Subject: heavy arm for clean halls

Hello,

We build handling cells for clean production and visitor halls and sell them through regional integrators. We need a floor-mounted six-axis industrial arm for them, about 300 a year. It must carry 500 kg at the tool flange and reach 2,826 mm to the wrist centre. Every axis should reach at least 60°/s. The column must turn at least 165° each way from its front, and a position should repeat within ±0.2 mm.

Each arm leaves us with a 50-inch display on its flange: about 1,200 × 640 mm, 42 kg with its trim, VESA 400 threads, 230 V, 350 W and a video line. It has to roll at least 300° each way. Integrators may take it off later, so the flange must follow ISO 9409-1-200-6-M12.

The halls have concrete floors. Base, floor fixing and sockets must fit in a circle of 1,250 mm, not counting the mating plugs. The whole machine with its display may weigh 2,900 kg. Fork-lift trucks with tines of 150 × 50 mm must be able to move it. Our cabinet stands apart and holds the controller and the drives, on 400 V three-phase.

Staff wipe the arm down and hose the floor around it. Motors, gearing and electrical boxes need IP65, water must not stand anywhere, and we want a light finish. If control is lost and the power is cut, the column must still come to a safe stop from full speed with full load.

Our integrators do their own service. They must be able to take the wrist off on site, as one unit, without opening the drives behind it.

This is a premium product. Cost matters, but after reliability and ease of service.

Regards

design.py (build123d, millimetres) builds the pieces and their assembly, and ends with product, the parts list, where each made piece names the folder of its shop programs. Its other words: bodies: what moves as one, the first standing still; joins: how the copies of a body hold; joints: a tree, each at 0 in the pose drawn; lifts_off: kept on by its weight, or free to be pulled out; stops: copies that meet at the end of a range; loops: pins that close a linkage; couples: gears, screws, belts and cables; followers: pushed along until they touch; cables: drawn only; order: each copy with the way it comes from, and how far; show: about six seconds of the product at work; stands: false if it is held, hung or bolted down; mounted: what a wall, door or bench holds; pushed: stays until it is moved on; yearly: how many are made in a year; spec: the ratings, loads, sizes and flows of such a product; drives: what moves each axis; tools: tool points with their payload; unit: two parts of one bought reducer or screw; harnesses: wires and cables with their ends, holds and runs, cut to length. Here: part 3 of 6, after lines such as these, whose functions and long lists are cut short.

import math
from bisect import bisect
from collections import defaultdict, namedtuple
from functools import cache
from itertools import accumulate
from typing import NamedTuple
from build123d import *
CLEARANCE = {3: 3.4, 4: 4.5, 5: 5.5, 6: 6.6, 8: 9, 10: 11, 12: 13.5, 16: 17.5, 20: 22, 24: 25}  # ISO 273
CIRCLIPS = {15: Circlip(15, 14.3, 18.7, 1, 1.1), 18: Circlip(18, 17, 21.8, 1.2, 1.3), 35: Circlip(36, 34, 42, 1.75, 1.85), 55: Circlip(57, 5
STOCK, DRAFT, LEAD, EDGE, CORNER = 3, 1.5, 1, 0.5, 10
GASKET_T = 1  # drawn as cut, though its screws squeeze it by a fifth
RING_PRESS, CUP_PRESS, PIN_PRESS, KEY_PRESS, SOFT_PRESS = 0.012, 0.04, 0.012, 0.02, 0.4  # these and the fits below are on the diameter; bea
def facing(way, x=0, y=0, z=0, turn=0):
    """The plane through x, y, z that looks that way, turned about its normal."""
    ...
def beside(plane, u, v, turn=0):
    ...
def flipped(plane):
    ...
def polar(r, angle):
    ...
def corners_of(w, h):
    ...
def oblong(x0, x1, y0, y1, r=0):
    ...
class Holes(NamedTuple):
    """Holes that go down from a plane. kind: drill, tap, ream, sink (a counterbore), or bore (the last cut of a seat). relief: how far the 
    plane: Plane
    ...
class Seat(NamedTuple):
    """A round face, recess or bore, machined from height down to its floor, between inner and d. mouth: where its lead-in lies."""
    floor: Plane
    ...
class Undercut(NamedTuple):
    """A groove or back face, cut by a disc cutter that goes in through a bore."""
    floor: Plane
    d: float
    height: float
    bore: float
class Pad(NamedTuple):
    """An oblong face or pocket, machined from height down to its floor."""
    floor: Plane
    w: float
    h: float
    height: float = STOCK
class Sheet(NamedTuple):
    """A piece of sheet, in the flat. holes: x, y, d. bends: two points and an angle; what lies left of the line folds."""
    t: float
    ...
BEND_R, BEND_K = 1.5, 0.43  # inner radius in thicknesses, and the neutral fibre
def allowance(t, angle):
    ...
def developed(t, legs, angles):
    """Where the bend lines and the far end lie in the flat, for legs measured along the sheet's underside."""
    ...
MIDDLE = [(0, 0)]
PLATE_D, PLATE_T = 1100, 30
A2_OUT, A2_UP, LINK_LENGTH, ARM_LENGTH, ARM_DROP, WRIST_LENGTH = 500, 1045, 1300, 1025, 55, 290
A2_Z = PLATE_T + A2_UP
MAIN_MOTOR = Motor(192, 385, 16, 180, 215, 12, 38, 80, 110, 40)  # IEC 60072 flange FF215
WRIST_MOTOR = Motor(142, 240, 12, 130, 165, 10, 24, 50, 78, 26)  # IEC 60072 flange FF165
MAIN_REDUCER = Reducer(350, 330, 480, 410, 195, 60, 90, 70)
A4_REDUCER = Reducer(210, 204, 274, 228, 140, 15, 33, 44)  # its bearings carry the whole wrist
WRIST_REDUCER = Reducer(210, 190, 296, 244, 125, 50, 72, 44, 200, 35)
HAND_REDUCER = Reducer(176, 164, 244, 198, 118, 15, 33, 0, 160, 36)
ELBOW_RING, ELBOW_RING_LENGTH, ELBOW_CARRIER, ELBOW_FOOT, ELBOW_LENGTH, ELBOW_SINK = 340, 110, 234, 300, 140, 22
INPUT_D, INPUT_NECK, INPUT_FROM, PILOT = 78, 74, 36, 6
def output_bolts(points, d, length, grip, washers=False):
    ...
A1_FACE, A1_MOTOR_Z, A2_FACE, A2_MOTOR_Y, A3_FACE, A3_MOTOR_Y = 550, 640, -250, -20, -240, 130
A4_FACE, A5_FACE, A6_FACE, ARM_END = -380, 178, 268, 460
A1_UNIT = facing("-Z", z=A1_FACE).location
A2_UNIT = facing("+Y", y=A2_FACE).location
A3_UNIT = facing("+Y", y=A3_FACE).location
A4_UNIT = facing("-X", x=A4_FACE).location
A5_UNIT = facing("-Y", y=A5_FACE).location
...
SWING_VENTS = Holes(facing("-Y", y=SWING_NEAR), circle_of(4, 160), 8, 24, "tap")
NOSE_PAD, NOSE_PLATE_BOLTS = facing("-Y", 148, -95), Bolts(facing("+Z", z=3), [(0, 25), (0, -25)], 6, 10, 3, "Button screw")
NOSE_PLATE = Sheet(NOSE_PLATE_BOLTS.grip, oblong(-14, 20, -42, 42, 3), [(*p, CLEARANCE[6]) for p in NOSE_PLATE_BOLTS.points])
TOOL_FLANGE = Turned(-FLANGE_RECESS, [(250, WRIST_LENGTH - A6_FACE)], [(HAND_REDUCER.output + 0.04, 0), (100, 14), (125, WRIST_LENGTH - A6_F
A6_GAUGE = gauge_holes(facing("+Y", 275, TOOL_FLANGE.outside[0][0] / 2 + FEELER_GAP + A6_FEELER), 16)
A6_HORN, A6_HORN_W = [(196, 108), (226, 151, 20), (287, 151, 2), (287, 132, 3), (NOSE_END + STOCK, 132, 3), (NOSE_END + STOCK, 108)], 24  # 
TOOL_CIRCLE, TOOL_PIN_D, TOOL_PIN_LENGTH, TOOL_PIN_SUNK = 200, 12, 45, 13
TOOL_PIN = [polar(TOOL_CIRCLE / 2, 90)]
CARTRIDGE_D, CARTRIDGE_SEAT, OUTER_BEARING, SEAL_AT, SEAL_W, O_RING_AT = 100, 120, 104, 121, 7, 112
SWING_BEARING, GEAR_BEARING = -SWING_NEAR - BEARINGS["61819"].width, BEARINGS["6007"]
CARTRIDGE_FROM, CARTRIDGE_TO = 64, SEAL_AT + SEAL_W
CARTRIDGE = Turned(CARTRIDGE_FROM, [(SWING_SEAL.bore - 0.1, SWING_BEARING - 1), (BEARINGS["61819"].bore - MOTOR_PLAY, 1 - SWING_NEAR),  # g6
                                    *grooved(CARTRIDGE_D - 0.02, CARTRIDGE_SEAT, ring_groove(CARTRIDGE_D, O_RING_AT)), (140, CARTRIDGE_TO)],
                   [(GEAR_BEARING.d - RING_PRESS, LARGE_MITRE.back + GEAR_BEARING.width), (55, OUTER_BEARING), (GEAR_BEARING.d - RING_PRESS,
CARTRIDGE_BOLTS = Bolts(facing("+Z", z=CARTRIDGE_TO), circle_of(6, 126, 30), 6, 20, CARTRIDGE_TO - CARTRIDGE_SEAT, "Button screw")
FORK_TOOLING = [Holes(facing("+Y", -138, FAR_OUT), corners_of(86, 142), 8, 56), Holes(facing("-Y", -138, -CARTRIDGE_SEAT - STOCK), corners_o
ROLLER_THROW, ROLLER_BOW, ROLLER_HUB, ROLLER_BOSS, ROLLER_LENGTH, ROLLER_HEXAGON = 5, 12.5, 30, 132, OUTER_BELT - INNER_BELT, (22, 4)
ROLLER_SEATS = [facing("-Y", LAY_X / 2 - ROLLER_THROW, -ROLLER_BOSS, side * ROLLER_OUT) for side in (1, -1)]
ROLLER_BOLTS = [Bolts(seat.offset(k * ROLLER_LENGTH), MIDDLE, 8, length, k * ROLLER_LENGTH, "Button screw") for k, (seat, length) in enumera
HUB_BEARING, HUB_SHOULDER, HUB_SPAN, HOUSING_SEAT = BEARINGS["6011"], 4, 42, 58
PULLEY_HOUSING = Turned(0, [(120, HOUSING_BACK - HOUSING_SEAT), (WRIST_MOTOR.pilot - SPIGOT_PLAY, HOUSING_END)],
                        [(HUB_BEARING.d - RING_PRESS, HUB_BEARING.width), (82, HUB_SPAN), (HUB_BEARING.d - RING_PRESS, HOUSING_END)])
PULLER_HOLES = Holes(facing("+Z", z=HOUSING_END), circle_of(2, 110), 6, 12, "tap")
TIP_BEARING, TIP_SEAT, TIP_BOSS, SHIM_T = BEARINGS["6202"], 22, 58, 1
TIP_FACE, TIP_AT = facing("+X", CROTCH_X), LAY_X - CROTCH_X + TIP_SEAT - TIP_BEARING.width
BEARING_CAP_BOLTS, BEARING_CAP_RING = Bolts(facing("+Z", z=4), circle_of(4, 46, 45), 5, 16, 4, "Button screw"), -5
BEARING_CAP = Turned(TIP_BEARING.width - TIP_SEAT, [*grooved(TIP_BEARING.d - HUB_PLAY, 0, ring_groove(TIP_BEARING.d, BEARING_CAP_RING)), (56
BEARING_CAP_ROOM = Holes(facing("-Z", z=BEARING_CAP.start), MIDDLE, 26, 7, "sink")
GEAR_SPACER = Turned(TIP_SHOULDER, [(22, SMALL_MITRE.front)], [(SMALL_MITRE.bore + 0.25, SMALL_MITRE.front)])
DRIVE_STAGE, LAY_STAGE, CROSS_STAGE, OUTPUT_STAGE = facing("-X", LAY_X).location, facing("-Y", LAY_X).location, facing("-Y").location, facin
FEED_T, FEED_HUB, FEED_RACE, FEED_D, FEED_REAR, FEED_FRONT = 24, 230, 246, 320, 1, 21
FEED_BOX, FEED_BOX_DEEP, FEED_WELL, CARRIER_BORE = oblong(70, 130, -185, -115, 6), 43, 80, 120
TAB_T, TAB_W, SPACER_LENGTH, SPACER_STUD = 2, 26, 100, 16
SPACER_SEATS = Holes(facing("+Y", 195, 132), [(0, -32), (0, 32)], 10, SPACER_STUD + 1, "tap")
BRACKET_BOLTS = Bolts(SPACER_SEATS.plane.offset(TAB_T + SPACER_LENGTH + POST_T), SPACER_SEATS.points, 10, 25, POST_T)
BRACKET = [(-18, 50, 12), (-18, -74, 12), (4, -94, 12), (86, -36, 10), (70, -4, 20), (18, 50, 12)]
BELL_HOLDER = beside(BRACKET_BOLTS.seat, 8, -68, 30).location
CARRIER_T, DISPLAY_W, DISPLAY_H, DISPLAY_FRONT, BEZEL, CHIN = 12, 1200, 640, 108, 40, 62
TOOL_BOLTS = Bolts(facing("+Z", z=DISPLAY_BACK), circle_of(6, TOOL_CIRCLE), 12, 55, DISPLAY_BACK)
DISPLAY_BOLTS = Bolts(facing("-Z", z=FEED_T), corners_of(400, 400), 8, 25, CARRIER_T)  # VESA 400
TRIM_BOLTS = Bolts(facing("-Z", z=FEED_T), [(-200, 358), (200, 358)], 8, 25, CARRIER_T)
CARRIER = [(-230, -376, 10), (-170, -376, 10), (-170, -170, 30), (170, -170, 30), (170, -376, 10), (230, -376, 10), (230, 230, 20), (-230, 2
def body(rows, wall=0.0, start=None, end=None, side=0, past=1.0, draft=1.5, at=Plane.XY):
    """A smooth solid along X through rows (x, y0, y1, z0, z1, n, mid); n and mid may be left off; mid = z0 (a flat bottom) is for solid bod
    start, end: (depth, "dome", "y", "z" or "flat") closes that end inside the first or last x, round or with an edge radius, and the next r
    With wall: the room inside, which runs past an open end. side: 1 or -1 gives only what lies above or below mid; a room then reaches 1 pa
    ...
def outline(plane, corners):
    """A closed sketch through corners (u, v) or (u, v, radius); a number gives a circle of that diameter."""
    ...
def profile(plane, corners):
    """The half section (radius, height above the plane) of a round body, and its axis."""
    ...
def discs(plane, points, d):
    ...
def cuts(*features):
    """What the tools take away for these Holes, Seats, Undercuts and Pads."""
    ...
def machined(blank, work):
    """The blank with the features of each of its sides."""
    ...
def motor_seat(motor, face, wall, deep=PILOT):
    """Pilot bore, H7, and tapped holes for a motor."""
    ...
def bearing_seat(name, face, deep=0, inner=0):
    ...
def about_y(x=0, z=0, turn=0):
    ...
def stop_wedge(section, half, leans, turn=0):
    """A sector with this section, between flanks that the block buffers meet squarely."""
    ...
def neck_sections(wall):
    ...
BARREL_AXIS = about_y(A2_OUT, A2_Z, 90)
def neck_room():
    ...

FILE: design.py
@cache
def column_casting():
    with BuildPart() as shelf:
        extrude(outline(facing("+Z", z=SHELF_Z), SHELF), -SHELF_T)
        extrude(outline(facing("+Z", *SHELF_HOLE[:2], SHELF_Z), SHELF_HOLE[2]), -SHELF_T, mode=Mode.SUBTRACT)
        fillet(shelf.edges().filter_by(Plane.XY), 8)
    with BuildPart() as cheek:
        extrude(outline(CHEEK, CHEEK_OUTLINE), -CHEEK_T)
        fillet(cheek.edges().filter_by(CHEEK), 5)
    with BuildPart() as column:
        revolve(*profile(Plane.XY, TABLE))
        split(bisect_by=facing("+Y", y=-RIM_REST))
        split(bisect_by=facing("-Y", y=RIM_REST))
        loft(neck_sections(0))
        revolve(*profile(BARREL_AXIS, BARREL))
        extrude(outline(BARREL_REST, oblong(-45, 45, -40, 40, 10)), -12)
        revolve(*profile(about_y(A2_OUT, A2_Z, BARREL_BEAD_SPAN[0]), BARREL_BEAD), BARREL_BEAD_SPAN[1] - BARREL_BEAD_SPAN[0])
        for foot, turn, length in TABLE_RIBS:
            upright = Plane(Pos(*foot, TABLE_Z - 1) * Rot(0, 0, turn) * facing("-Y").location)
            extrude(outline(upright, [(0, 0), (length, 0), (length - 50, TABLE_RIB[1], 40), (0, TABLE_RIB[1])]), TABLE_RIB[0] / 2, both=True)
        add([cheek.part, shelf.part])
        for corners, high in zip(CHEEK_RIBS, CHEEK_RIB_HIGH):
            with BuildPart() as rib:
                extrude(outline(CHEEK.offset(high), corners), -high - 6, taper=-42)
                fillet(rib.faces().filter_by(CHEEK).sort_by(Axis(CHEEK.origin, CHEEK.z_dir))[-1].edges(), 12)
                extrude(outline(CHEEK.offset(-6), CHEEK_OUTLINE), high + 8, taper=10, mode=Mode.INTERSECT)
        extrude(outline(facing("-Y", y=FIN_Y), FIN), SHELF_T)
        extrude(outline(facing("+Y", PIVOT_X, PIVOT_FACE - STOCK, PIVOT_Z), PIVOT_BOSS), PIVOT_BACK - PIVOT_FACE + STOCK)
        extrude(outline(facing("+Y", PIVOT_X, PIVOT_FACE - STOCK, PIVOT_Z), PIN_BEARING.bore - 2 * STOCK), PIVOT_BACK - PIVOT_FACE + STOCK, mode=Mode.SUBTRACT)
        add(neck_room(), mode=Mode.SUBTRACT)
        extrude(outline(NECK_WINDOW, NECK_WINDOW_D), TUB_R, mode=Mode.SUBTRACT)
        revolve(*profile(Plane.XY, TUB_ROOM), mode=Mode.SUBTRACT)
        revolve(*profile(BARREL_AXIS, GEAR_ROOM), mode=Mode.SUBTRACT)
        for angle, side in zip(STOP_ANGLES, (1, -1)):
            struck = about_y(A2_OUT, A2_Z, -angle)
            with BuildPart():
                revolve(*profile(beside(struck, 0, 0, -STOP_SPAN), STOP_LUG), 2 * STOP_SPAN)
                split(bisect_by=Plane(struck.origin, struck.x_dir, struck.y_dir * -side).offset((BUFFER_L + SOFT_PRESS) / 2))
        extrude(outline(A2_NOTCH.plane.offset(STOCK), oblong(-12, 14, -20, 20, 6)), BARREL_FACE - A2_SEAT - STOCK)
        add(stop_wedge(A1_LUG, A1_LUG_HALF, [DRAFT], A1_LUG_ANGLE))
        extrude(outline(A1_GAUGE[0].plane.offset(STOCK), 30), -TABLE_T / 2)
        extrude(outline(facing("+Z", z=HUB_Z), CABLE_SLOT), TABLE_Z - HUB_Z, mode=Mode.SUBTRACT)
    return column.part


TABLE_T = TABLE_Z - TABLE_UNDER
COLUMN_WORK = {
    "table holes": [Holes(facing("+Z", z=TABLE_Z), [(230, 280), (150, -320), (-150, -320), (-60, 380), (320, 215), (230, -300), (-220, -310), (40, -340)], 8, TABLE_T + 1), *HOLDER_BOLTS.at(TABLE_HOLDER).tapped(), *HOLDER_BOLTS.at(UNDER_HOLDER).tapped(),
                    *COVER_BOLTS.tapped(), *CASE_BOLTS.at(CONVERTER).tapped(), *(SADDLE_BOLT.at(s).tapped()[0] for s in COLUMN_SADDLES)],  # the first eight drain the table
    "A1 seat": [Seat(facing("-Z", z=A1_FACE - PILOT), 404, inner=330), Seat(facing("-Z", z=A1_FACE), MAIN_REDUCER.output, PILOT + STOCK, 166, PILOT)],
    "A1 motor seat": [Seat(A1_MOTOR, 250, inner=166), Seat(facing("+Z", z=A1_FACE + HUB_T), 316, inner=246), *motor_seat(MAIN_MOTOR, A1_MOTOR, 0), *A1_BOLTS.at(A1_UNIT).clear(), gauge_spot(A1_GAUGE)],
    "A2 seat": [Seat(facing("-Y", A2_OUT, A2_SEAT, A2_Z), MAIN_REDUCER.flange + 4, inner=396), Seat(facing("-Y", A2_OUT, A2_SEAT + 32, A2_Z), MAIN_REDUCER.body, 32, MAIN_REDUCER.body - 40, 32),
                Seat(facing("-Y", PIVOT_X, PIVOT_FACE, PIVOT_Z), PIVOT_BOSS + 4, inner=36), Seat(facing("-Y", PIVOT_X, PIVOT_BACK + 1, PIVOT_Z), PIN_BEARING.bore, 71, 0, 71),
                Seat(A2_NOTCH.plane, 50), *MAIN_CASE_BOLTS.at(SHOULDER * A2_UNIT).tapped()],
    "A2 motor seat": [Seat(A2_MOTOR, 284, inner=166), *motor_seat(MAIN_MOTOR, A2_MOTOR, 26)],
    "barrel holes": [BARREL_TOOLING], "last holes": [TUB_DRAIN, *A1_GAUGE, A2_NOTCH, *(BLOCK_BUFFER_BOLTS.at(seat).tapped()[0] for seat in LUG_SEATS)]}


def make_column():
    return machined(column_casting(), COLUMN_WORK)


@cache
def link_casting():
    parting, elbow = facing("-Y", y=LINK_PART), about_y(z=LINK_LENGTH, turn=-90)
    bolt_face, head_face = facing("-Y", y=A2_FACE - HUB_T - STOCK), facing("-Y", y=A3_FACE - HEAD_T - STOCK)
    with BuildPart() as eye:
        extrude(outline(beside(parting, EYE_X, EYE_Z), EYE_D + 6), LINK_PART - EYE_FACE + STOCK, taper=DRAFT)
        extrude(outline(flipped(beside(parting, EYE_X, EYE_Z)), EYE_D + 6), DISC_IN - LINK_PART - 1, taper=DRAFT)
        extrude(outline(parting, EYE_WEB), LINK_PART - EYE_FACE - 4)
    with BuildPart() as link:
        add(body(LINK_ROWS, start=(208, "z"), at=LINK_AXES))
        split(bisect_by=LINK_REST)
        extrude(outline(facing("+X"), LOWER_SLOPE), DISC_R, both=True, mode=Mode.SUBTRACT)
        extrude(outline(parting, LINK_LUG), LINK_PART - LINK_LUG_Y[1], taper=DRAFT)
        extrude(outline(flipped(parting), [(x, -z, *r) for x, z, *r in LINK_LUG]), LINK_LUG_Y[0] - LINK_PART, taper=DRAFT)
        extrude(discs(LINK_PADS.plane.offset(-26), LINK_PADS.points, 42), 26, taper=15)
        extrude([outline(pad, LINK_OVAL) for pad in LINK_OVALS], 20, taper=15)
        add(body(LINK_ROOM, at=LINK_AXES), mode=Mode.SUBTRACT)
        extrude(outline(bolt_face, LOWER_MOUTH), DISC_R, mode=Mode.SUBTRACT)
        revolve(*profile(about_y(turn=90), [(0, -275), (150, -275), (150, DISC_IN - 2), (DISC_R + 6, DISC_IN - 2), (DISC_R + 50, -190), (0, -190)]), mode=Mode.SUBTRACT)
        revolve(*profile(elbow, [(0, -480), (182, -480), (176, -236), (200, -240), (216, -190), (0, -190)]), mode=Mode.SUBTRACT)
        revolve(*profile(about_y(turn=90), DISC))
        revolve(*profile(elbow, HEAD))
        extrude(outline(head_face, UPPER_MOUTH), DISC_R, mode=Mode.SUBTRACT)
        extrude([outline(facing("-Y", *place), d) for *place, d in MOUTH_RELIEFS], 127, mode=Mode.SUBTRACT)
        extrude(outline(facing("+X", -40), UPPER_SLOPE), -DISC_R, mode=Mode.SUBTRACT)
        add(eye.part)
        extrude(outline(facing("-Y", y=BALANCER_Y), EYE_SLOT), EYE_GAP / 2, both=True, mode=Mode.SUBTRACT)
        extrude(outline(facing("+Y", EYE_X, EYE_CHEEK - STOCK, EYE_Z), PIN_SHOULDER - 2), 2 * STOCK)
        extrude(outline(facing("-Y", EYE_X, EYE_FLOOR - STOCK, EYE_Z), PIN_BEARING.bore - 2 * STOCK), DISC_R, mode=Mode.SUBTRACT)
        for holder in LINK_HOLDERS:
            extrude(outline(Plane(holder), oblong(26, 82, -18, 18, 8)), holder.position.Y + 250 + 20 * (holder.position.Z < DISC_R))
        with BuildPart():
            revolve(*profile(facing("-Y", turn=BUFFER_ANGLES[1]), BUFFER_RIB), BUFFER_ANGLES[0] - BUFFER_ANGLES[1])
            for angle, side in zip(BUFFER_ANGLES, (1, -1)):
                split(bisect_by=Plane(facing("-Y", y=BUFFER_FROM, turn=angle).location * Pos(0, side * (STOCK - BUFFER_L / 2)) * Rot(side * (90 - DRAFT), 0, 0)))
        extrude(outline(A2_GAUGE[0].plane.offset(STOCK), GAUGE_PAD), -10 - STOCK)
        extrude(outline(A3_LUG, stop_lug(ARC_IN - 2, ARC_OUT, A3_LUG_HALF)), A3_LUG_HIGH, taper=DRAFT)
        skin = link.faces().sort_by(SortBy.AREA)[-1]
        fillet([e for e in skin.outer_wire().edges() if (e @ 0.5).Z > LINK_LENGTH / 2 and (e @ 0.5).Y < -400], 6)
    return link.part


A2_HOLES, = output_bolts(A2_BOLTS.points, 20, 0, HUB_T).at(A2_UNIT).clear()
A3_HOLES, = output_bolts(A3_BOLTS.points, 16, 0, HEAD_T).at(ELBOW * A3_UNIT).clear()
LINK_WORK = {
    "small holes": [A3_NOTCH, *A3_BUMPERS, LINK_PADS, *(HOLDER_BOLTS.at(h).tapped()[0] for h in LINK_HOLDERS)],
    "A2 seat": [Seat(facing("+Y", y=A2_FACE), MAIN_REDUCER.output, PILOT, 140, PILOT),
                *(Pad(beside(facing("+Y", y=DISC_OUT - 1), *polar(BUFFER_R, -a), -a), BUFFER_W, BUFFER_L, BUFFER_FROM - DISC_OUT + 1) for a in BUFFER_ANGLES)],
    "A3 seat": [Seat(facing("+Y", 0, A3_FACE, LINK_LENGTH), ELBOW_RING, PILOT, 230, PILOT)],
    "A2 screw face": [Seat(facing("-Y", y=A2_FACE - HUB_T), 316, inner=160), Seat(facing("-Y", EYE_X, EYE_FACE, EYE_Z), EYE_D + 8, 16, 26),
                      *(Seat(facing("-Y", EYE_X, floor, EYE_Z), d, floor - mouth, 0, floor - mouth) for d, floor, mouth in ((PIN_SHOULDER, EYE_CHEEK, EYE_FACE), (PIN_BEARING.bore, EYE_FLOOR, EYE_CHEEK))),
                      gauge_spot(A2_GAUGE), A2_HOLES],
    "A3 screw face": [Seat(facing("-Y", 0, A3_FACE - HEAD_T, LINK_LENGTH), 332, inner=210)],
    "last holes": [A3_HOLES, *A2_GAUGE, *LINK_PLUGS, *EYE_BOLT.at(EYE_PIN_AT).tapped()]}


def make_link_arm():
    return machined(link_casting(), LINK_WORK)

@cache
def forearm_casting():
    axis, side = facing("+X", z=-ARM_DROP), facing("-Y")
    with BuildPart() as room:
        add(body(ARM_ROWS, ARM_WALL, at=ARM_AXES))
        split(bisect_by=facing("-X", ARM_END - ARM_FLANGE_T))
        extrude(outline(side, BULKHEAD), MOTOR_BAY_W, both=True, mode=Mode.SUBTRACT)
        for out in (1, -1):
            extrude(outline(side.offset(out * BELT_LANE / 2), BULKHEAD_SIDE), out * MOTOR_BAY_W, mode=Mode.SUBTRACT)
        extrude(outline(facing("-Y", y=A3_BOSS_Y), A3_BOSS_D), MOTOR_BAY_W, mode=Mode.SUBTRACT)
        extrude(outline(facing("+Y", y=MOTOR_BOSS_Y), MOTOR_PAD + 40), MOTOR_BAY_W, mode=Mode.SUBTRACT)
        extrude(outline(axis.offset(BRIDGE_X), oblong(-MOTOR_BAY_W, MOTOR_BAY_W, -BRIDGE_W / 2, BRIDGE_W / 2)), BRIDGE_T, mode=Mode.SUBTRACT)
    with BuildPart() as arm:
        add(body(ARM_ROWS, at=ARM_AXES))
        extrude(outline(A3_MOTOR.offset(-26), [(*p, 24) for p in corners_of(MOTOR_PAD + 12, MOTOR_PAD + 12)]), 26 + STOCK, taper=12)
        extrude(discs(COWL_BOLTS.seat.offset(-COWL_T - 22), COWL_BOLTS.points, 46), 22 + STOCK, taper=8)
        extrude(outline(ARM_PLUG.plane.offset(-32), 64), 32, taper=6)
        revolve(*profile(facing("-Y", turn=ARC_FROM), [(ARC_IN + 6, 60), (ARC_OUT - 20, 60), (ARC_OUT - 20, -ARC_Y - 36, 10), (ARC_OUT, -ARC_Y - 24), (ARC_OUT, -ARC_Y, 4), (ARC_IN, -ARC_Y, 4)]), ARC_TO - ARC_FROM)
        extrude(outline(A3_GAUGE, oblong(-40, 24, -22, 22, 6)), -58)
        for seat in HAND_HOLES:
            extrude(outline(seat.offset(-HAND_BOSS_HIGH), HAND_COVER.outline + 6), HAND_BOSS_HIGH + STOCK, taper=4)
        extrude(outline(Plane(ARM_HOLDER), oblong(22, 190, -22, 22, 8)), -34)
        extrude(outline(POST_BOLTS.seat.offset(-POST_T), oblong(-20, 62, -20, 20, 10)), -46)
        extrude(outline(TOP_PAD, oblong(-44, 38, -20, 20, 10)), -40)
        extrude(outline(ARM_VENT.plane, 30), -18)
        for saddle in ARM_SADDLES:
            extrude(outline(Plane(saddle).offset(-26), oblong(-18, 18, -22, 44, 12)), 26, taper=6)
        add(room.part, mode=Mode.SUBTRACT)
        extrude(outline(side, ARM_TAIL), MOTOR_BAY_W, both=True, mode=Mode.SUBTRACT)
        extrude(outline(side, MOTOR_BAY), MOTOR_BAY_W / 2, both=True, mode=Mode.SUBTRACT)
        extrude(outline(facing("-Y", y=A3_SEAT - PILOT), ELBOW_RING + 8), 40, taper=-10, mode=Mode.SUBTRACT)
        extrude(outline(facing("-Y", y=A3_BOSS_Y), 110), 60, mode=Mode.SUBTRACT)
        extrude(outline(facing("+Y", y=MOTOR_BOSS_Y), MAIN_MOTOR.pilot - 2 * STOCK), 60, mode=Mode.SUBTRACT)
        extrude(outline(axis.offset(ARM_END - ARM_FLANGE_T), ARM_BORE - 2 * STOCK), 60, mode=Mode.SUBTRACT)
        extrude(outline(axis.offset(BRIDGE_X), 82), BRIDGE_T, mode=Mode.SUBTRACT)
        extrude(outline(A5_MOTOR.offset(STOCK), WRIST_MOTOR.pilot - 2 * STOCK), A5_MOTOR.origin.X - A4_SEAT, mode=Mode.SUBTRACT)
        extrude([outline(slide, SLIDE_WINDOW) for slide in SLIDES], SLIDE_T + BULKHEAD_T, mode=Mode.SUBTRACT)
        extrude([outline(seat.offset(STOCK), HAND_HOLE_D) for seat in HAND_HOLES], -HAND_BOSS_HIGH - ARM_WALL, mode=Mode.SUBTRACT)
    return arm.part


FOREARM_WORK = {
    "A3 seat": [Seat(facing("-Y", y=A3_SEAT), ELBOW_FOOT, PILOT, 100, PILOT), *A3_CARRIER_BOLTS.at(A3_UNIT).tapped(A3_BOSS_Y - A3_SEAT),
                Holes(flipped(beside(Plane(A3_UNIT).offset(ELBOW_LENGTH), *A3_PIN)), MIDDLE, DOWEL_D, DOWEL_LENGTH / 2 + 1, "ream", relief=1)],
    "A3 motor seat": [Pad(A3_MOTOR, MOTOR_PAD + 8, MOTOR_PAD + 8), *(Seat(beside(facing("+Y", y=COWL_Y), *p), 46) for p in COWL_BOLTS.points),
                      *motor_seat(MAIN_MOTOR, A3_MOTOR, A3_MOTOR_Y - MOTOR_BOSS_Y), *COWL_BOLTS.tapped(),
                      *(feature for seat in HAND_HOLES for feature in (Seat(seat, HAND_COVER.outline + 8, inner=HAND_HOLE_D - 8), *HAND_COVER_BOLTS.at(seat.location).tapped()))],
    "wrist seat": [Seat(facing("+X", ARM_END, 0, -ARM_DROP), 284, inner=196), Seat(facing("+X", ARM_END - PILOT, 0, -ARM_DROP), ARM_BORE, PILOT, ARM_BORE - 40, PILOT),
                   *A4_CASE_BOLTS.at(WRIST * A4_UNIT).tapped()],
    "wrist motor seats": [Pad(A5_MOTOR, 150, 160), *motor_seat(WRIST_MOTOR, A5_MOTOR, 19, HOUSING_SEAT), bearing_seat("6011", Plane(RETAINER_AT)),
                          *(feature for slide in SLIDES for feature in (Pad(flipped(slide.offset(SLIDE_T)), SLIDE_W + 4, SLIDE_H + 2 * SLIDE_TRAVEL + 2), *SLIDE_BOLTS.at(slide.location).tapped(BULKHEAD_SIDE_T)))],
    "small holes": [*ARM_TOOLING, RETAINER_HOLES, ARC_HOLES, *GAUGE_BOLTS.at(A3_GAUGE.location).tapped(), ARM_PLUG, ARM_VENT, *TOP_PAD_BOLTS.tapped(),
                    *HOLDER_BOLTS.at(ARM_HOLDER).tapped(), *POST_BOLTS.tapped(), *(SADDLE_BOLT.at(s).tapped()[0] for s in ARM_SADDLES)]}


def make_forearm():
    return machined(forearm_casting(), FOREARM_WORK)


@cache
def cowl_casting():
    sole, top = facing("-Y", y=COWL_Y), facing("-Y", y=COWL_Y + COWL_HIGH)
    with BuildPart() as cowl:
        loft([outline(sole, COWL), outline(top, COWL_TOP)])
        extrude(outline(Plane.XY, COWL_SLOPE), 400, both=True, mode=Mode.SUBTRACT)
        loft([outline(sole.offset(-COWL_T), COWL_ROOM), outline(top, COWL_ROOM_TOP)], mode=Mode.SUBTRACT)
        fillet([e for e in cowl.faces().filter_by(Axis.Y).sort_by(Axis.Y)[1].edges() if (e @ 0.5).X < -125], 6)
        extrude(discs(COWL_BOLTS.seat, COWL_BOLTS.points, COWL_BOSS_D), STOCK, taper=2 * DRAFT)
        extrude(outline(sole, COWL_WINDOW), -COWL_T, mode=Mode.SUBTRACT)
        for start, end, inner, outer in COWL_SLOTS:
            extrude(outline(sole, oblong(start, end, inner, outer, 6)), -COWL_T, taper=-DRAFT, mode=Mode.SUBTRACT)
            extrude(outline(sole.offset(-COWL_T), oblong(start - 6, end + 6, inner - math.copysign(1, inner), 2 * outer, 6)), -COWL_HIGH, taper=-DRAFT, mode=Mode.SUBTRACT)
    return cowl.part


COWL_WORK = {"screw seats": [Seat(Plane(place), COWL_BOSS_D + 4) for place in COWL_BOLTS.places], "screw holes": COWL_BOLTS.clear()}


def make_cowl():
    return machined(cowl_casting(), COWL_WORK)


def belt_room(more=0, rear=None):
    half = [(x + along, w + more, r + more) for along, (x, w, r) in zip((-more if rear is None else -rear, 0, more), BELT_ROOM)]
    return half + [(x, -w, r) for x, w, r in half[::-1]]


@cache
def gear_chamber():
    with BuildPart() as room:
        extrude(outline(Plane.XY, GEAR_CHAMBER), CHAMBER_HALF, both=True)
        extrude(outline(facing("-Y"), CHAMBER_SIDE), FAR_OUT, both=True, mode=Mode.INTERSECT)
        extrude(outline(TIP_FACE, TIP_BOSS), -TIP_SEAT - STOCK, mode=Mode.SUBTRACT)
        for side in BUFFER_SIDES:
            extrude(outline(Plane(side).offset(BUFFER_PAD_Z - BUFFER_ROOF), oblong(-271, -246, -BUFFER_PAD_W / 2, BUFFER_PAD_W / 2, 10)), BUFFER_ROOF, taper=-2 * DRAFT, mode=Mode.SUBTRACT)
    return room.part


@cache
def fork_casting():
    with BuildPart() as near_leg:
        extrude(outline(facing("-Y", y=NEAR_IN), NEAR_LEG), NEAR_IN - NEAR_OUT + STOCK)
        fillet(near_leg.faces().sort_by(Axis.Y)[-1].edges(), 10)
    with BuildPart() as far_leg:
        extrude(outline(facing("+Y", y=A5_FACE + 2), FAR_LEG), FAR_LEG_T - 2)
        fillet(far_leg.faces().sort_by(Axis.Y)[-1].edges(), 14)
    with BuildPart() as fork:
        add(body(CROTCH_ROWS))
        split(bisect_by=facing("+Y", y=NEAR_OUT - STOCK))
        for z in (SCOOP_Z, -SCOOP_Z):
            extrude(outline(facing("+Z", z=z), SCOOP), 2 * z, mode=Mode.SUBTRACT)
        for side in BUFFER_SIDES:
            for front, top in ((-216, BUFFER_PAD_Z), (BUFFER_HEEL, BUFFER_PAD_Z + BUFFER_SHOULDER)):
                extrude(outline(Plane(side).offset(SCOOP_Z), oblong(SCOOP_X - 8, front, -BUFFER_PAD_W / 2, BUFFER_PAD_W / 2, 3)), top - SCOOP_Z)
        for side in (1, -1):
            swept = facing("+Y", y=NEAR_IN + 2, turn=side * (BUFFER_LEAN + WRIST_STROKE))
            extrude(outline(swept, oblong(-NOSE_R - STOCK, 0, -NOSE_END, NOSE_END)), SCOOP_Y - NEAR_IN - 2, mode=Mode.SUBTRACT)
        extrude(outline(TIP_FACE, TIP_BOSS), STOCK)
        add([near_leg.part, far_leg.part])
        extrude(outline(facing("-Y", y=A5_FACE + 20), LEG_REST), 16)
        extrude(outline(facing("+Y", y=A5_FACE - STOCK), A5_BOSS_D), 2 * STOCK)
        extrude(outline(facing("+Y", y=A5_FACE - STOCK), CAP_PILOT - 2 * STOCK), FAR_LEG_T + STOCK, mode=Mode.SUBTRACT)
        extrude(outline(facing("-Y", y=-CARTRIDGE_SEAT - STOCK), belt_room()), 80, mode=Mode.SUBTRACT)
        extrude([outline(seat.offset(STOCK), ROLLER_HUB) for seat in ROLLER_SEATS], CARTRIDGE_SEAT - ROLLER_BOSS)
        add(gear_chamber(), mode=Mode.SUBTRACT)
        for stage in (DRIVE_STAGE, LAY_STAGE, CROSS_STAGE):
            extrude(outline(Plane(stage).offset(CARTRIDGE_FROM), CARTRIDGE_D - 2 * STOCK), 80, mode=Mode.SUBTRACT)
        extrude(outline(Plane(DRIVE_STAGE).offset(CARTRIDGE_SEAT + STOCK), 138), 80, mode=Mode.SUBTRACT)
    return fork.part


def cartridge_seat(stage, wall, recess=STOCK, left=0):
    seat = Plane(stage).offset(CARTRIDGE_SEAT)
    return [Seat(seat, 144, recess, 86), Seat(seat.offset(-wall - 1), CARTRIDGE_D - left, wall + 1, 0, wall + 1), *CARTRIDGE_BOLTS.at(stage).tapped()]


FORK_WORK = {
    "cover face": [Pad(facing("-Y", (LEG_REAR + LEG_R) / 2, NEAR_OUT), LEG_R - LEG_REAR + 8, 2 * LEG_R + 4), *cartridge_seat(LAY_STAGE, 34), *cartridge_seat(CROSS_STAGE, CARTRIDGE_SEAT + NEAR_IN, left=0.6),
                   *(feature for seat, bolt in zip(ROLLER_SEATS, ROLLER_BOLTS) for feature in (Seat(seat, ROLLER_HUB + 4), *bolt.tapped())), *WRIST_COVER_BOLTS.tapped(), NECK_SPOTS, NECK_HOLES],
    "far leg": [Seat(facing("+Y", y=A5_FACE - STOCK - 1), CAP_PILOT, FAR_LEG_T + STOCK + 1, CAP_PILOT - 40, FAR_LEG_T + STOCK + 1), Undercut(facing("+Y", y=A5_FACE - 8), A5_BOSS_D + 4, 8, CAP_PILOT),
                Holes(facing("+Y", y=NEAR_IN), MIDDLE, CARTRIDGE_D, CARTRIDGE_SEAT + NEAR_IN + 1, "bore"), *A5_BOLTS.at(A5_UNIT)._replace(grip=A5_BOLTS.grip + STOCK).clear(FAR_LEG_T - A5_BOLTS.grip),
                PLUG_FACE, gauge_spot(A5_GAUGE)],
    "neck": [Seat(facing("-X", A4_FACE - 3), 256, inner=130), Seat(facing("-X", A4_FACE), A4_REDUCER.output, 3, 130, 3), *cartridge_seat(DRIVE_STAGE, 24, LAY_X - CARTRIDGE_SEAT - A4_FACE),
             Holes(Plane(A4_UNIT), [A4_PIN], DOWEL_D, DOWEL_LENGTH / 2 + 1, "ream", relief=1)],
    "neck screws": A4_BOLTS.at(A4_UNIT).clear(44),
    "crotch": [Seat(TIP_FACE, TIP_BOSS + 2), bearing_seat("6202", TIP_FACE, TIP_SEAT), Holes(TIP_FACE, MIDDLE, 29, TIP_SEAT + STOCK + 1, "sink"), *BEARING_CAP_BOLTS.at(TIP_FACE.location).tapped(),
               Holes(A4_GAUGE[0].plane.offset(STOCK), MIDDLE, GAUGE_SPOT + 2, STOCK, "sink")],
    "small holes": [*FORK_TOOLING, CHAMBER_PLUGS, *(BUFFER_SEAT_BOLTS.at(side).tapped()[0] for side in BUFFER_SIDES)],
    "last holes": [FORK_PLUGS, *A4_GAUGE, *A5_GAUGE]}


def make_fork():
    return machined(fork_casting(), FORK_WORK)


@cache
def wrist_cover_casting():
    with BuildPart() as cover:
        loft([outline(facing("-Y", y=y), oblong(LEG_REAR + rear, LEG_R - side, side - LEG_R, LEG_R - side, LEG_R - side)) for y, side, rear in COVER_ROWS])
        loft([outline(facing("-Y", y=y), belt_room(-side, -rear)) for y, side, rear in COVER_ROOM], ruled=True, mode=Mode.SUBTRACT)
    return cover.part


WRIST_COVER_WORK = {"joint face": [Pad(facing("+Y", (LEG_REAR + LEG_R) / 2, NEAR_OUT - GASKET_T), LEG_R - LEG_REAR + 8, 2 * LEG_R + 4)],
                    "screw holes": WRIST_COVER_BOLTS.clear(WRIST_COVER_BOLTS.seat.origin.Y - COVER_Y)}


def make_wrist_cover():
    return machined(wrist_cover_casting(), WRIST_COVER_WORK)


@cache
def swing_casting():
    with BuildPart() as swing:
        revolve(*profile(about_y(turn=180), SWING_BARREL))
        add(body(NOSE_ROWS))
        extrude(outline(SWING_PLUGS.plane.offset(STOCK), oblong(-46, 46, -24, 24, 20)), -26)
        extrude(outline(NOSE_PAD, NOSE_PLATE.outline), -12)
        extrude(outline(NOSE_PAD, oblong(-16, 22, -50, 50)), 10, mode=Mode.SUBTRACT)
        extrude(outline(Plane.XY, A6_HORN), A6_HORN_W / 2, both=True)
        extrude(outline(SPACER_SEATS.plane.offset(STOCK), oblong(-TAB_W / 2, TAB_W / 2, -46, 46, 10)), -38, taper=-2 * DRAFT)
        revolve(*profile(about_y(turn=180), SWING_ROOM), mode=Mode.SUBTRACT)
        revolve(*profile(facing("+X"), NOSE_ROOM), mode=Mode.SUBTRACT)
    return swing.part


def reducer_seat(reducer, face):
    deep = reducer.length - reducer.rear_length - reducer.flange_to + 2
    return [Seat(face, reducer.flange + 10, inner=reducer.body - 16), Seat(face.offset(-deep), reducer.body, deep, reducer.body - 40, deep)]


SWING_WORK = {
    "A5 seat": [*reducer_seat(WRIST_REDUCER, facing("+Y", y=SWING_FAR)), *A5_CASE_BOLTS.at(A5_UNIT).tapped(), Pad(A6_GAUGE[0].plane, 40, 44), Pad(SPACER_SEATS.plane, 32, 100), SPACER_SEATS],
    "bearing seat": [bearing_seat("61819", facing("-Y", y=SWING_NEAR)), Seat(facing("-Y", y=SWING_SEAL.width + 1 - SWING_BEARING), SWING_SEAL.d, SWING_SEAL.width + 1, 85, SWING_SEAL.width + 1)],
    "A6 seat": [*reducer_seat(HAND_REDUCER, facing("+X", NOSE_END)), *cartridge_seat(OUTPUT_STAGE, 32), *A6_CASE_BOLTS.at(A6_UNIT).tapped()],
    "plug faces": [Holes(SWING_PLUGS.plane.offset(STOCK), [point], 28, STOCK, "sink") for point in SWING_PLUGS.points],
    "small holes": [SWING_VENTS, *NOSE_PLATE_BOLTS.at(NOSE_PAD.location).tapped()],
    "last holes": [SWING_PLUGS, *A6_GAUGE]}


def make_swing_housing():
    return machined(swing_casting(), SWING_WORK)


# ---------------------------------------------------------------- sheet and plate

def flat_of(sheet):
    with BuildSketch() as flat:
        add(outline(Plane.XY, sheet.outline))
        for opening in [outline(beside(Plane.XY, x, y), d) for x, y, d in sheet.holes] + [outline(Plane.XY, w) for w in sheet.windows]:
            add(opening, mode=Mode.SUBTRACT)
    return flat.sketch.face()


def folded(sheet):
    """The flat, folded bend by bend from its far ends toward the face that stays flat."""
    with BuildPart() as piece:
        extrude(flat_of(sheet), sheet.t)
        for a, b, angle in sheet.bends:
            along, width = (Vector(b) - Vector(a)).normalized(), allowance(sheet.t, angle)
            left = Vector(0, 0, 1).cross(along)
            root = Plane(Vector(a) - left * (width / 2), along, left)
            hinge = Axis(root.origin + Vector(0, 0, sheet.t * (BEND_R + 1 if angle > 0 else -BEND_R)), along * math.copysign(1, angle))
            tab = split(bisect_by=root, mode=Mode.PRIVATE).solids().sort_by_distance((Vector(a) + Vector(b)) / 2)[0]
            add(tab, mode=Mode.SUBTRACT)
            revolve(tab.faces().sort_by(Axis(root.origin, left))[0], hinge, abs(angle))
            add(tab.split(root.offset(width)).translate(-left * width).rotate(hinge, abs(angle)))
    with BuildPart() as placed:
        add(piece.part.transform_shape(sheet.place.reverse_transform))
    return placed.part


def across(x, half, angle):
    return (x, half), (x, -half), angle


FLOOR_PLATE_HOLES = [ANCHORS, JACKING_HOLES, *FOOT_BOLTS.tapped(PLATE_T), Holes(ANCHORS.plane, FOOT_PINS, DOWEL_D, DOWEL_LENGTH / 2, "ream")]


def make_floor_plate():
    return machined(folded(FLOOR_PLATE), {"holes": FLOOR_PLATE_HOLES})


def drum_holes(bolts):
    return [Holes(b.seat, MIDDLE, CLEARANCE[b.d], DRUM_T + 1) for b in bolts]


def drum_shell(middle, bolts, notch=False, inset=0, low=DECK_Z):
    thick, (a, b) = Vector(polar(DRUM_T, DRUM_LEAN)), (drum_radius(z, inset) for z in (low, DRUM_TOP))
    wall = [(a, low), (a + thick.X, low + thick.Y), (b + thick.X, DRUM_TOP + thick.Y), (b, DRUM_TOP)]
    with BuildPart() as shell:
        revolve(*profile(facing("+Z", turn=middle - 90 + DRUM_GAP), wall), 180 - 2 * DRUM_GAP)
        if notch:
            half = math.degrees(DRUM_NOTCH_W / 2 / DRUM_LOW_R)
            revolve(*profile(facing("+Z", turn=middle - half), oblong(DRUM_TOP_R, PLATE_D / 2, 0, DRUM_NOTCH_Z)), 2 * half, mode=Mode.SUBTRACT)
        add(cuts(*drum_holes(bolts)), mode=Mode.SUBTRACT)
    return shell.part


def make_front_drum_shell():
    return drum_shell(0, FRONT_DRUM_BOLTS + FRONT_SEAM_BOLTS)


def make_rear_drum_shell():
    return drum_shell(180, REAR_DRUM_BOLTS + REAR_SEAM_BOLTS, notch=True)


STRAP_HOLES = [bolt.tapped(STRAP_T + 1)[0] for bolts in SEAM_BOLTS for bolt in bolts]


def make_seam_strap():
    return machined(folded(SEAM_STRAP), {"holes": STRAP_HOLES})


def make_loop_wall():
    return drum_shell(0, WALL_BOLTS, inset=WALL_INSET, low=WALL_FROM)


SLOT_W, SLOT_L = CLEARANCE[SLIDE_BOLTS.d], CLEARANCE[SLIDE_BOLTS.d] + 2 * SLIDE_TRAVEL
MOTOR_PLATE = Sheet(SLIDE_T, [(*p, 12) for p in corners_of(SLIDE_W, SLIDE_H)], [(0, 0, WRIST_MOTOR.pilot - 2)])
PLATE_RING, PLATE_RING_T = 135, 2.4  # bore of the square rubber ring of 3 that seals the plate on the forearm, wherever it slides, and its height as squeezed
MOTOR_PLATE_WORK = {"pilot": motor_seat(WRIST_MOTOR, facing("-Z"), SLIDE_T), "seal groove": [Seat(facing("+Z", z=SLIDE_T - PLATE_RING_T), PLATE_RING + 7, inner=PLATE_RING - 1)],
                    "edge": JACK_BOLTS._replace(length=JACK_BOLTS.length + SLIDE_TRAVEL - 1).tapped()}


def make_motor_plate():
    with BuildPart() as plate:
        add(machined(folded(MOTOR_PLATE), MOTOR_PLATE_WORK))
        extrude([key_outline(beside(Plane.XY, *p), SLOT_L, SLOT_W) for p in SLIDE_BOLTS.points], SLIDE_T, mode=Mode.SUBTRACT)
    return plate.part


def slot_cover_sheet():
    bend, end = developed(COVER_BOLTS.grip, SLOT_COVER_LEGS, [90])
    middle, half = sum(SLOT_COVER_Y) / 2, (SLOT_COVER_Y[1] - SLOT_COVER_Y[0]) / 2
    return Sheet(COVER_BOLTS.grip, [(0, -half, 5), (end, -half, 30), (end, half, 30), (0, half, 5)], [(SLOT_COVER_X - x, middle - y, CLEARANCE[8]) for x, y in COVER_BOLTS.points],
                 [across(bend, half, 90)], place=facing("+Z", SLOT_COVER_X, middle, TABLE_Z, 180))


def make_slot_cover():
    return folded(slot_cover_sheet())

def guard_sheet():
    *lines, end = developed(GUARD_T, GUARD_LEGS, GUARD_ANGLES)
    tip = BLOCK_TOP + sum(leg * math.sin(math.radians(a)) for leg, a in zip(GUARD_LEGS[1:], accumulate(GUARD_ANGLES)))
    eyes, half, wing = end - (VESSEL_UP - tip), GUARD_W / 2, VESSEL_APART + VESSEL_STEM
    side = [(0, -half, 3), (eyes - 24, -half, 4), (eyes - 24, -wing, 20), (end, -wing, 20)]
    holes = [(BLOCK_TO - GUARD_BOLTS.seat.origin.X, y, CLEARANCE[6]) for _, y in GUARD_BOLTS.points] + [(BLOCK_TO - PORT_X, 0, 23)] + [(eyes, s * VESSEL_APART, VESSEL_STEM + 1) for s in (1, -1)]
    return Sheet(GUARD_T, side + [(x, -y, r) for x, y, r in side[::-1]], holes, [across(x, half, a) for x, a in zip(lines, GUARD_ANGLES)][::-1], place=facing("+Z", BLOCK_TO, 0, BLOCK_TOP, 180))


def make_accumulator_guard():
    return folded(guard_sheet())


def post_sheet():
    bend, end = developed(POST_T, (RAIL_Y, POST_HIGH), [90])
    head = [(x, end - POST_HIGH + up, *r) for x, up, *r in POST_HEAD]
    return Sheet(POST_T, POST_FOOT + head, [(p.position.X, p.position.Y, CLEARANCE[POST_BOLTS.d]) for p in POST_BOLTS.places],
                 [((head[-1][0], bend), (head[0][0], bend), 90)], place=facing("+Z", z=POST_Z))


POST_HOLES = RAIL_BOLTS.clear() + HOLDER_BOLTS.at(POST_HOLDER).tapped(POST_T)
RAIL_SHEET = Sheet(RAIL_T, RAIL, place=facing("-Y", y=RAIL_Y + RAIL_T))
RAIL_HOLES = [bolts.tapped(RAIL_T)[0] for bolts in (RAIL_BOLTS, HOLDER_BOLTS.at(RAIL_EYE), HOLDER_BOLTS.at(RAIL_GUIDE))]
BRACKET_SHEET = Sheet(POST_T, BRACKET, [(*p, CLEARANCE[BRACKET_BOLTS.d]) for p in BRACKET_BOLTS.points], place=BRACKET_BOLTS.seat.offset(-POST_T))
BRACKET_HOLES = HOLDER_BOLTS.at(BELL_HOLDER).tapped(POST_T)
LID = Sheet(LID_T, [(*p, 8) for p in corners_of(CASE_L, CASE_W)], [(*p, CLEARANCE[4]) for p in LID_BOLTS.points])
LID_GASKET = LID._replace(t=GASKET_T, windows=[[(*p, CORNER) for p in corners_of(CASE_L - 2 * CASE_WALL, CASE_W - 2 * CASE_WALL)]])
GASKET = Sheet(GASKET_T, NEAR_LEG, [(*p, CLEARANCE[6]) for p in WRIST_COVER_BOLTS.points], windows=[belt_room()])
CARRIER_SHEET = Sheet(CARRIER_T, CARRIER, [(0, 0, CARRIER_BORE)] + [(p.position.X, p.position.Y, CLEARANCE[b.d]) for b in (TOOL_BOLTS, DISPLAY_BOLTS, TRIM_BOLTS) for p in b.places],
                      place=facing("+Z", z=FEED_T))
CARRIER_HOLES = [Holes(TOOL_BOLTS.seat, TOOL_PIN, TOOL_PIN_D, CARRIER_T + 1, "ream")]


def make_hose_post():
    return machined(folded(post_sheet()), {"holes": POST_HOLES})


def make_hose_rail():
    return machined(folded(RAIL_SHEET), {"holes": RAIL_HOLES})


def make_hose_bracket():
    return machined(folded(BRACKET_SHEET), {"holes": BRACKET_HOLES})


def make_display_carrier():
    return machined(folded(CARRIER_SHEET), {"holes": CARRIER_HOLES})


def make_shoulder_ring():
    return folded(SHOULDER_RING)


def make_elbow_ring():
    return folded(ELBOW_PRESSURE_RING)


def make_converter_lid():
    return folded(LID)


def make_cover_gasket():
    return folded(GASKET)


def make_lid_gasket():
    return folded(LID_GASKET)


def make_hand_hole_cover():
    return folded(HAND_COVER)


def make_hand_hole_gasket():
    return folded(HAND_GASKET)


def make_nose_plate():
    return folded(NOSE_PLATE)


def make_bearing_retainer():
    return folded(RETAINER)


def make_pivot_washer():
    return folded(PIVOT_WASHER)


def make_foot_cap():
    return machined(folded(FOOT_CAP), {"hole": [NIPPLE]})


# ---------------------------------------------------------------- turned and milled pieces

def contour(start, steps, side):
    """The points (radius, z) of a stepped outside (side 1) or bore (side -1), with its edges broken; those of a circlip's groove stay sharp."""
    points, ends = [], [start, *(end for _, end in steps)]
    for k, (d, end) in enumerate(steps):
        a, b = (EDGE if n in (-1, len(steps)) else max(0, min(EDGE, (d - steps[n][0]) * side / 2)) * (ends[n + 1] - ends[n] > 2.2) for n in (k - 1, k + 1))
        points += [(d / 2 - side * a, ends[k]), (d / 2, ends[k] + a), (d / 2, end - b), (d / 2 - side * b, end)]
    return [p for p, last in zip(points, [(0, math.inf), *points]) if math.dist(p, last) > 1e-6]


def turned(shape, *features):
    inside = contour(shape.start, shape.inside, -1) or [(0, shape.start), (0, shape.outside[-1][1])]
    with BuildPart() as piece:
        revolve(*profile(Plane.XY, contour(shape.start, shape.outside, 1) + inside[::-1]))
        if features:
            add(cuts(*features), mode=Mode.SUBTRACT)
    return piece.part


HOUSING_HOLES = [Holes(facing(way, z=z), A4_CASE_BOLTS.points, CLEARANCE[10], HOUSING_LENGTH / 2 + 1) for way, z in (("+Z", HOUSING_LENGTH), ("-Z", 0))]
TOOL_FACE = facing("+Z", z=WRIST_LENGTH - A6_FACE)
TOOL_FLANGE_SCREWS = A6_BOLTS.at(Rot(180, 0, 0)).clear(WRIST_LENGTH - A6_FACE - A6_BOLTS.grip)
TOOL_FLANGE_HOLES = [Holes(TOOL_FACE, TOOL_BOLTS.points, 12, 30, "tap"), Holes(TOOL_FACE, TOOL_PIN, TOOL_PIN_D, TOOL_PIN_SUNK, "ream", relief=1)]
A6_NOTCH = notch_under(A6_GAUGE, A6_FEELER, facing("+X", A6_FACE).location)
ROD_HOLES = [Holes(facing("-Z"), MIDDLE, 20, 43, "tap"), Holes(facing("+Z", z=ROD_LENGTH), MIDDLE, 20, STUD_LENGTH - STUD_IN_EYE + 6, "tap")]


def wrist_housing_casting():
    (narrow, step), (wide, end) = WRIST_HOUSING.inside
    with BuildPart() as housing:
        extrude(outline(facing("+Z", z=end + STOCK), A4_REDUCER.flange), WRIST_HOUSING.start - end - 2 * STOCK)
        extrude(outline(facing("+Z", z=step + STOCK), wide - 2 * STOCK), end, mode=Mode.SUBTRACT)
        extrude(outline(Plane.XY, narrow - 2 * STOCK), end, both=True, mode=Mode.SUBTRACT)
    return housing.part


def make_wrist_housing():
    return turned(WRIST_HOUSING, *HOUSING_HOLES)


def make_tool_flange():
    return turned(TOOL_FLANGE, *TOOL_FLANGE_SCREWS, *TOOL_FLANGE_HOLES, A6_NOTCH)


def make_gear_cartridge():
    return turned(CARTRIDGE, *CARTRIDGE_BOLTS.clear())


def make_pulley_housing():
    return turned(PULLEY_HOUSING, PULLER_HOLES)


CAP_HOLES = CAP_BOLTS.clear(CAP_FACE.origin.Z - CAP_BOLTS.seat.origin.Z)


def make_wrist_cap():
    return turned(WRIST_CAP, *CAP_HOLES, CAP_PULLERS)


def make_bearing_cap():
    return turned(BEARING_CAP, BEARING_CAP_ROOM, *BEARING_CAP_BOLTS.clear())


def make_gear_spacer():
    (bore, end), = GEAR_SPACER.inside
    return turned(GEAR_SPACER._replace(inside=()), Holes(facing("+Z", z=end), MIDDLE, bore, end - GEAR_SPACER.start))


def make_buffer_seat():
    with BuildPart() as bar:
        extrude(outline(facing("+X", BUFFER_HEEL, 0, BUFFER_MIDDLE), corners_of(BUFFER_BAR, BUFFER_BAR)), 2 * BUFFER_BAR)
        split(bisect_by=A5_BUFFER.plane, keep=Keep.BOTTOM)
        add(cuts(A5_BUFFER, *BUFFER_SEAT_BOLTS.clear()), mode=Mode.SUBTRACT)
    return bar.part


GLAND_HOLES = GLAND_BOLTS.at(facing("+X", BLOCK_TO).location.inverse()).clear()
EYE_PIN_HOLES = [Holes(EYE_PULLER.plane, MIDDLE, EYE_PULLER.drilled[0], EYE_PULLER.plane.origin.Z - EYE_BOLT.seat.origin.Z, "sink"), *EYE_BOLT.clear()]


def make_rod_gland():
    return turned(GLAND, *GLAND_HOLES)


def make_piston():
    return turned(PISTON)


def make_eye_pin():
    return turned(EYE_PIN, *EYE_PIN_HOLES, EYE_PULLER)


def make_eye_spacer():
    return turned(EYE_SPACER)


def make_pivot_pin():
    return turned(PIVOT_PIN, PIVOT_PIN_HOLE)


def make_pivot_spacer():
    return turned(PIVOT_SPACER)


def make_distance_ring():
    return turned(DISTANCE_RING)


def make_ring(d, bore, width):
    with BuildPart() as ring:
        revolve(*profile(Plane.XY, oblong(bore / 2, d / 2, 0, width)))
    return ring.part


BARREL_LENGTH = BARREL_TO - BARREL_FROM + BARREL_SPIGOT + BARREL_SOCKET
BARREL_ENDS = ([(BORE / 2 + BARREL_RELIEF[0], 0), (BORE / 2 + BARREL_RELIEF[0], BARREL_RELIEF[1] - 2), (BORE / 2, BARREL_RELIEF[1])],
               [(BORE / 2 + SEAL_LEAD[0], BARREL_LENGTH), (BORE / 2, BARREL_LENGTH - SEAL_LEAD[1])])
ROD_ENDS = [[(ROD_D / 2 - SEAL_LEAD[0], z), (ROD_D / 2, z + inward * SEAL_LEAD[1])] for z, inward in ((0, 1), (ROD_LENGTH, -1))]


def make_cylinder_barrel():
    with BuildPart() as barrel:
        revolve(*profile(Plane.XY, [(BARREL_D / 2, 0), *BARREL_ENDS[0], *BARREL_ENDS[1][::-1], (BARREL_D / 2, BARREL_LENGTH)]))
    return barrel.part


def make_piston_rod():
    with BuildPart() as rod:
        revolve(*profile(Plane.XY, [(0, 0), *ROD_ENDS[0], *ROD_ENDS[1][::-1], (0, ROD_LENGTH)]))
        add(cuts(*ROD_HOLES), mode=Mode.SUBTRACT)
    return rod.part


def make_relief_pipe():
    with BuildPart() as pipe:
        with BuildLine():
            FilletPolyline(*PIPE, radius=PIPE_BEND_R)
        with BuildSketch(facing("-X", *PIPE_START)):
            Circle(PIPE_D / 2)
            Circle(PIPE_D / 2 - PIPE_WALL, mode=Mode.SUBTRACT)
        sweep()
    return pipe.part


def sunk_port(way, d, depth=16):
    """A fine thread below a spot face, DIN 3852-1."""
    return Holes(way.plane.offset(-PORT_SINK), way.points, d, depth, "tap", fine=True)


def faced(port, d):
    return [*(Seat(Plane(place), d, PORT_SINK) for place in port.places), port]


FOOT_SIDES = [facing(way, y=y) for way, y in (("+Y", FOOT_W / 2), ("-Y", -FOOT_W / 2))]
FOOT_SEAT, FOOT_CORE = (FOOT_W + PIN_BEARING.width) / 2, PIN_BEARING.d - 8 - 2 * STOCK
CYLINDER_FOOT_WORK = {"barrel seat": [Pad(facing("+X", BARREL_FROM), FOOT_W + 12, 124), Seat(facing("+X", BARREL_FROM - BARREL_SPIGOT), BARREL_D + 0.1, BARREL_SPIGOT)],
                      "bearing seat": [Pad(FOOT_SIDES[1], 170, 160), bearing_seat("NNF5010", FOOT_SIDES[1], FOOT_SEAT, FOOT_CORE - 16), *FOOT_CAP_BOLTS.at(FOOT_CAP_AT).tapped()],
                      "back": [Pad(FOOT_SIDES[0], 170, 160), Seat(facing("+Y", y=FOOT_SEAT - FOOT_W / 2 - 1), PIN_BEARING.d - 8, FOOT_W - FOOT_SEAT + 1, FOOT_CORE - 16)],
                      "vent face": [Holes(BREATHER.plane.offset(PORT_SINK), MIDDLE, 16, PORT_SINK, "sink")], "vent": [*AIR_WAYS, BREATHER]}
HEAD_FACES, WING_FACES = ([Pad(facing(way, x, 0, z), w, h) for way, x in (("-X", BARREL_TO), ("+X", BLOCK_TO))] for z, w, h in ((12, 2 * BLOCK_SIDE + 8, 148), (134, 2 * BLOCK_WING + 8, 124)))
VESSEL_POINTS = [(-VESSEL_APART, 0), (VESSEL_APART, 0)]
VESSEL_PORTS = Holes(facing("-X", BARREL_TO + PORT_SINK, 0, VESSEL_UP), VESSEL_POINTS, 20, 23, "tap", fine=True)
OIL_WAYS = [Holes(facing("+X", BLOCK_TO, 0, VESSEL_UP), VESSEL_POINTS, 8.5, BLOCK_T), Holes(facing("+Z", PORT_X, 0, BLOCK_TOP), MIDDLE, 14, BLOCK_TOP - 32),
            *(Holes(facing(way, PORT_X, y, VESSEL_UP), MIDDLE, 14, BLOCK_WING + 2) for way, y in (("-Y", -BLOCK_WING), ("+Y", BLOCK_WING))),
            Holes(facing("-Y", PORT_X, -BLOCK_SIDE, VALVE_Z), MIDDLE, 8.5, BLOCK_SIDE + 6),
            Holes(facing("-Y", PORT_X - 3, -BLOCK_SIDE, GAUGE_Z), MIDDLE, 8.5, 28)]  # bleeders, riser, cross way, filler and gauge
BLEEDERS, RISER, NEAR_PORT, FAR_PORT, FILLER, GAUGE_PORT = [sunk_port(way, 10, 12) if way.d < 10 else sunk_port(way, 16) for way in OIL_WAYS]
CYLINDER_HEAD_WORK = {"gland seat": [HEAD_FACES[1], Seat(facing("+X", BARREL_TO + BARREL_SOCKET - 1), GLAND_BORE, BLOCK_T - BARREL_SOCKET + 1, 0, BLOCK_T - BARREL_SOCKET + 1), *GLAND_BOLTS.tapped()],
                      "barrel seat": [HEAD_FACES[0], Seat(facing("-X", BARREL_TO + BARREL_SOCKET), BARREL_D + 0.1, BARREL_SOCKET)],
                      "bleeder faces": [WING_FACES[1], *faced(BLEEDERS, 24)[:-1]], "vessel faces": [WING_FACES[0], *faced(VESSEL_PORTS, 56)[:-1]],
                      "top": [Pad(facing("+Z", BARREL_TO + BLOCK_T / 2, 0, BLOCK_TOP, 90), 2 * BLOCK_WING + 8, BLOCK_T + 24), *faced(RISER, 24)],
                      "near side": faced(NEAR_PORT, 24) + faced(FILLER, 28) + faced(GAUGE_PORT, 24), "far side": faced(FAR_PORT, 24),
                      "oil ways": [*OIL_WAYS, BLEEDERS, VESSEL_PORTS, *GUARD_BOLTS.tapped()]}
ROD_EYE_PLATE = Sheet(ROD_EYE_T, [(x - STOCK * (x == -ROD_EYE_NECK), *rest) for x, *rest in ROD_EYE], place=facing("-Y", y=ROD_EYE_T / 2))
ROD_EYE_SEAT = (ROD_EYE_T + PIN_BEARING.width) / 2
ROD_EYE_WORK = {"neck": [Pad(facing("-X", -ROD_EYE_NECK), 64, 64), Holes(facing("-X", -ROD_EYE_NECK), MIDDLE, 20, STUD_IN_EYE + 4, "tap")],
                "bearing seat": [bearing_seat("NNF5010", facing("-Y", y=-ROD_EYE_T / 2), ROD_EYE_SEAT),
                                 Undercut(facing("-Y", y=-PIN_BEARING.width / 2), CIRCLIPS[PIN_BEARING.d].groove, CIRCLIPS[PIN_BEARING.d].width, PIN_BEARING.d)],
                "back": [Seat(facing("+Y", y=ROD_EYE_T / 2 - 6), PIN_BEARING.d - 8, 6)], "nipple": [EYE_NIPPLE]}


def cast_block(joint, corners, thick, bore=0):
    """A casting that narrows away from its joint, with stock on both faces."""
    with BuildPart() as block:
        extrude(outline(joint, corners), -thick - 2 * STOCK, taper=1)
        if bore:
            extrude(outline(joint, bore), -thick - 2 * STOCK, mode=Mode.SUBTRACT)
    return block.part


FOOT_JOINT, HEAD_JOINT = FOOT_SIDES[0].offset(STOCK), facing("-X", BARREL_TO - STOCK, turn=180)


def foot_casting():
    return cast_block(FOOT_JOINT, [(x + STOCK * (x == BARREL_FROM), *rest) for x, *rest in CYLINDER_FOOT], FOOT_W, FOOT_CORE)
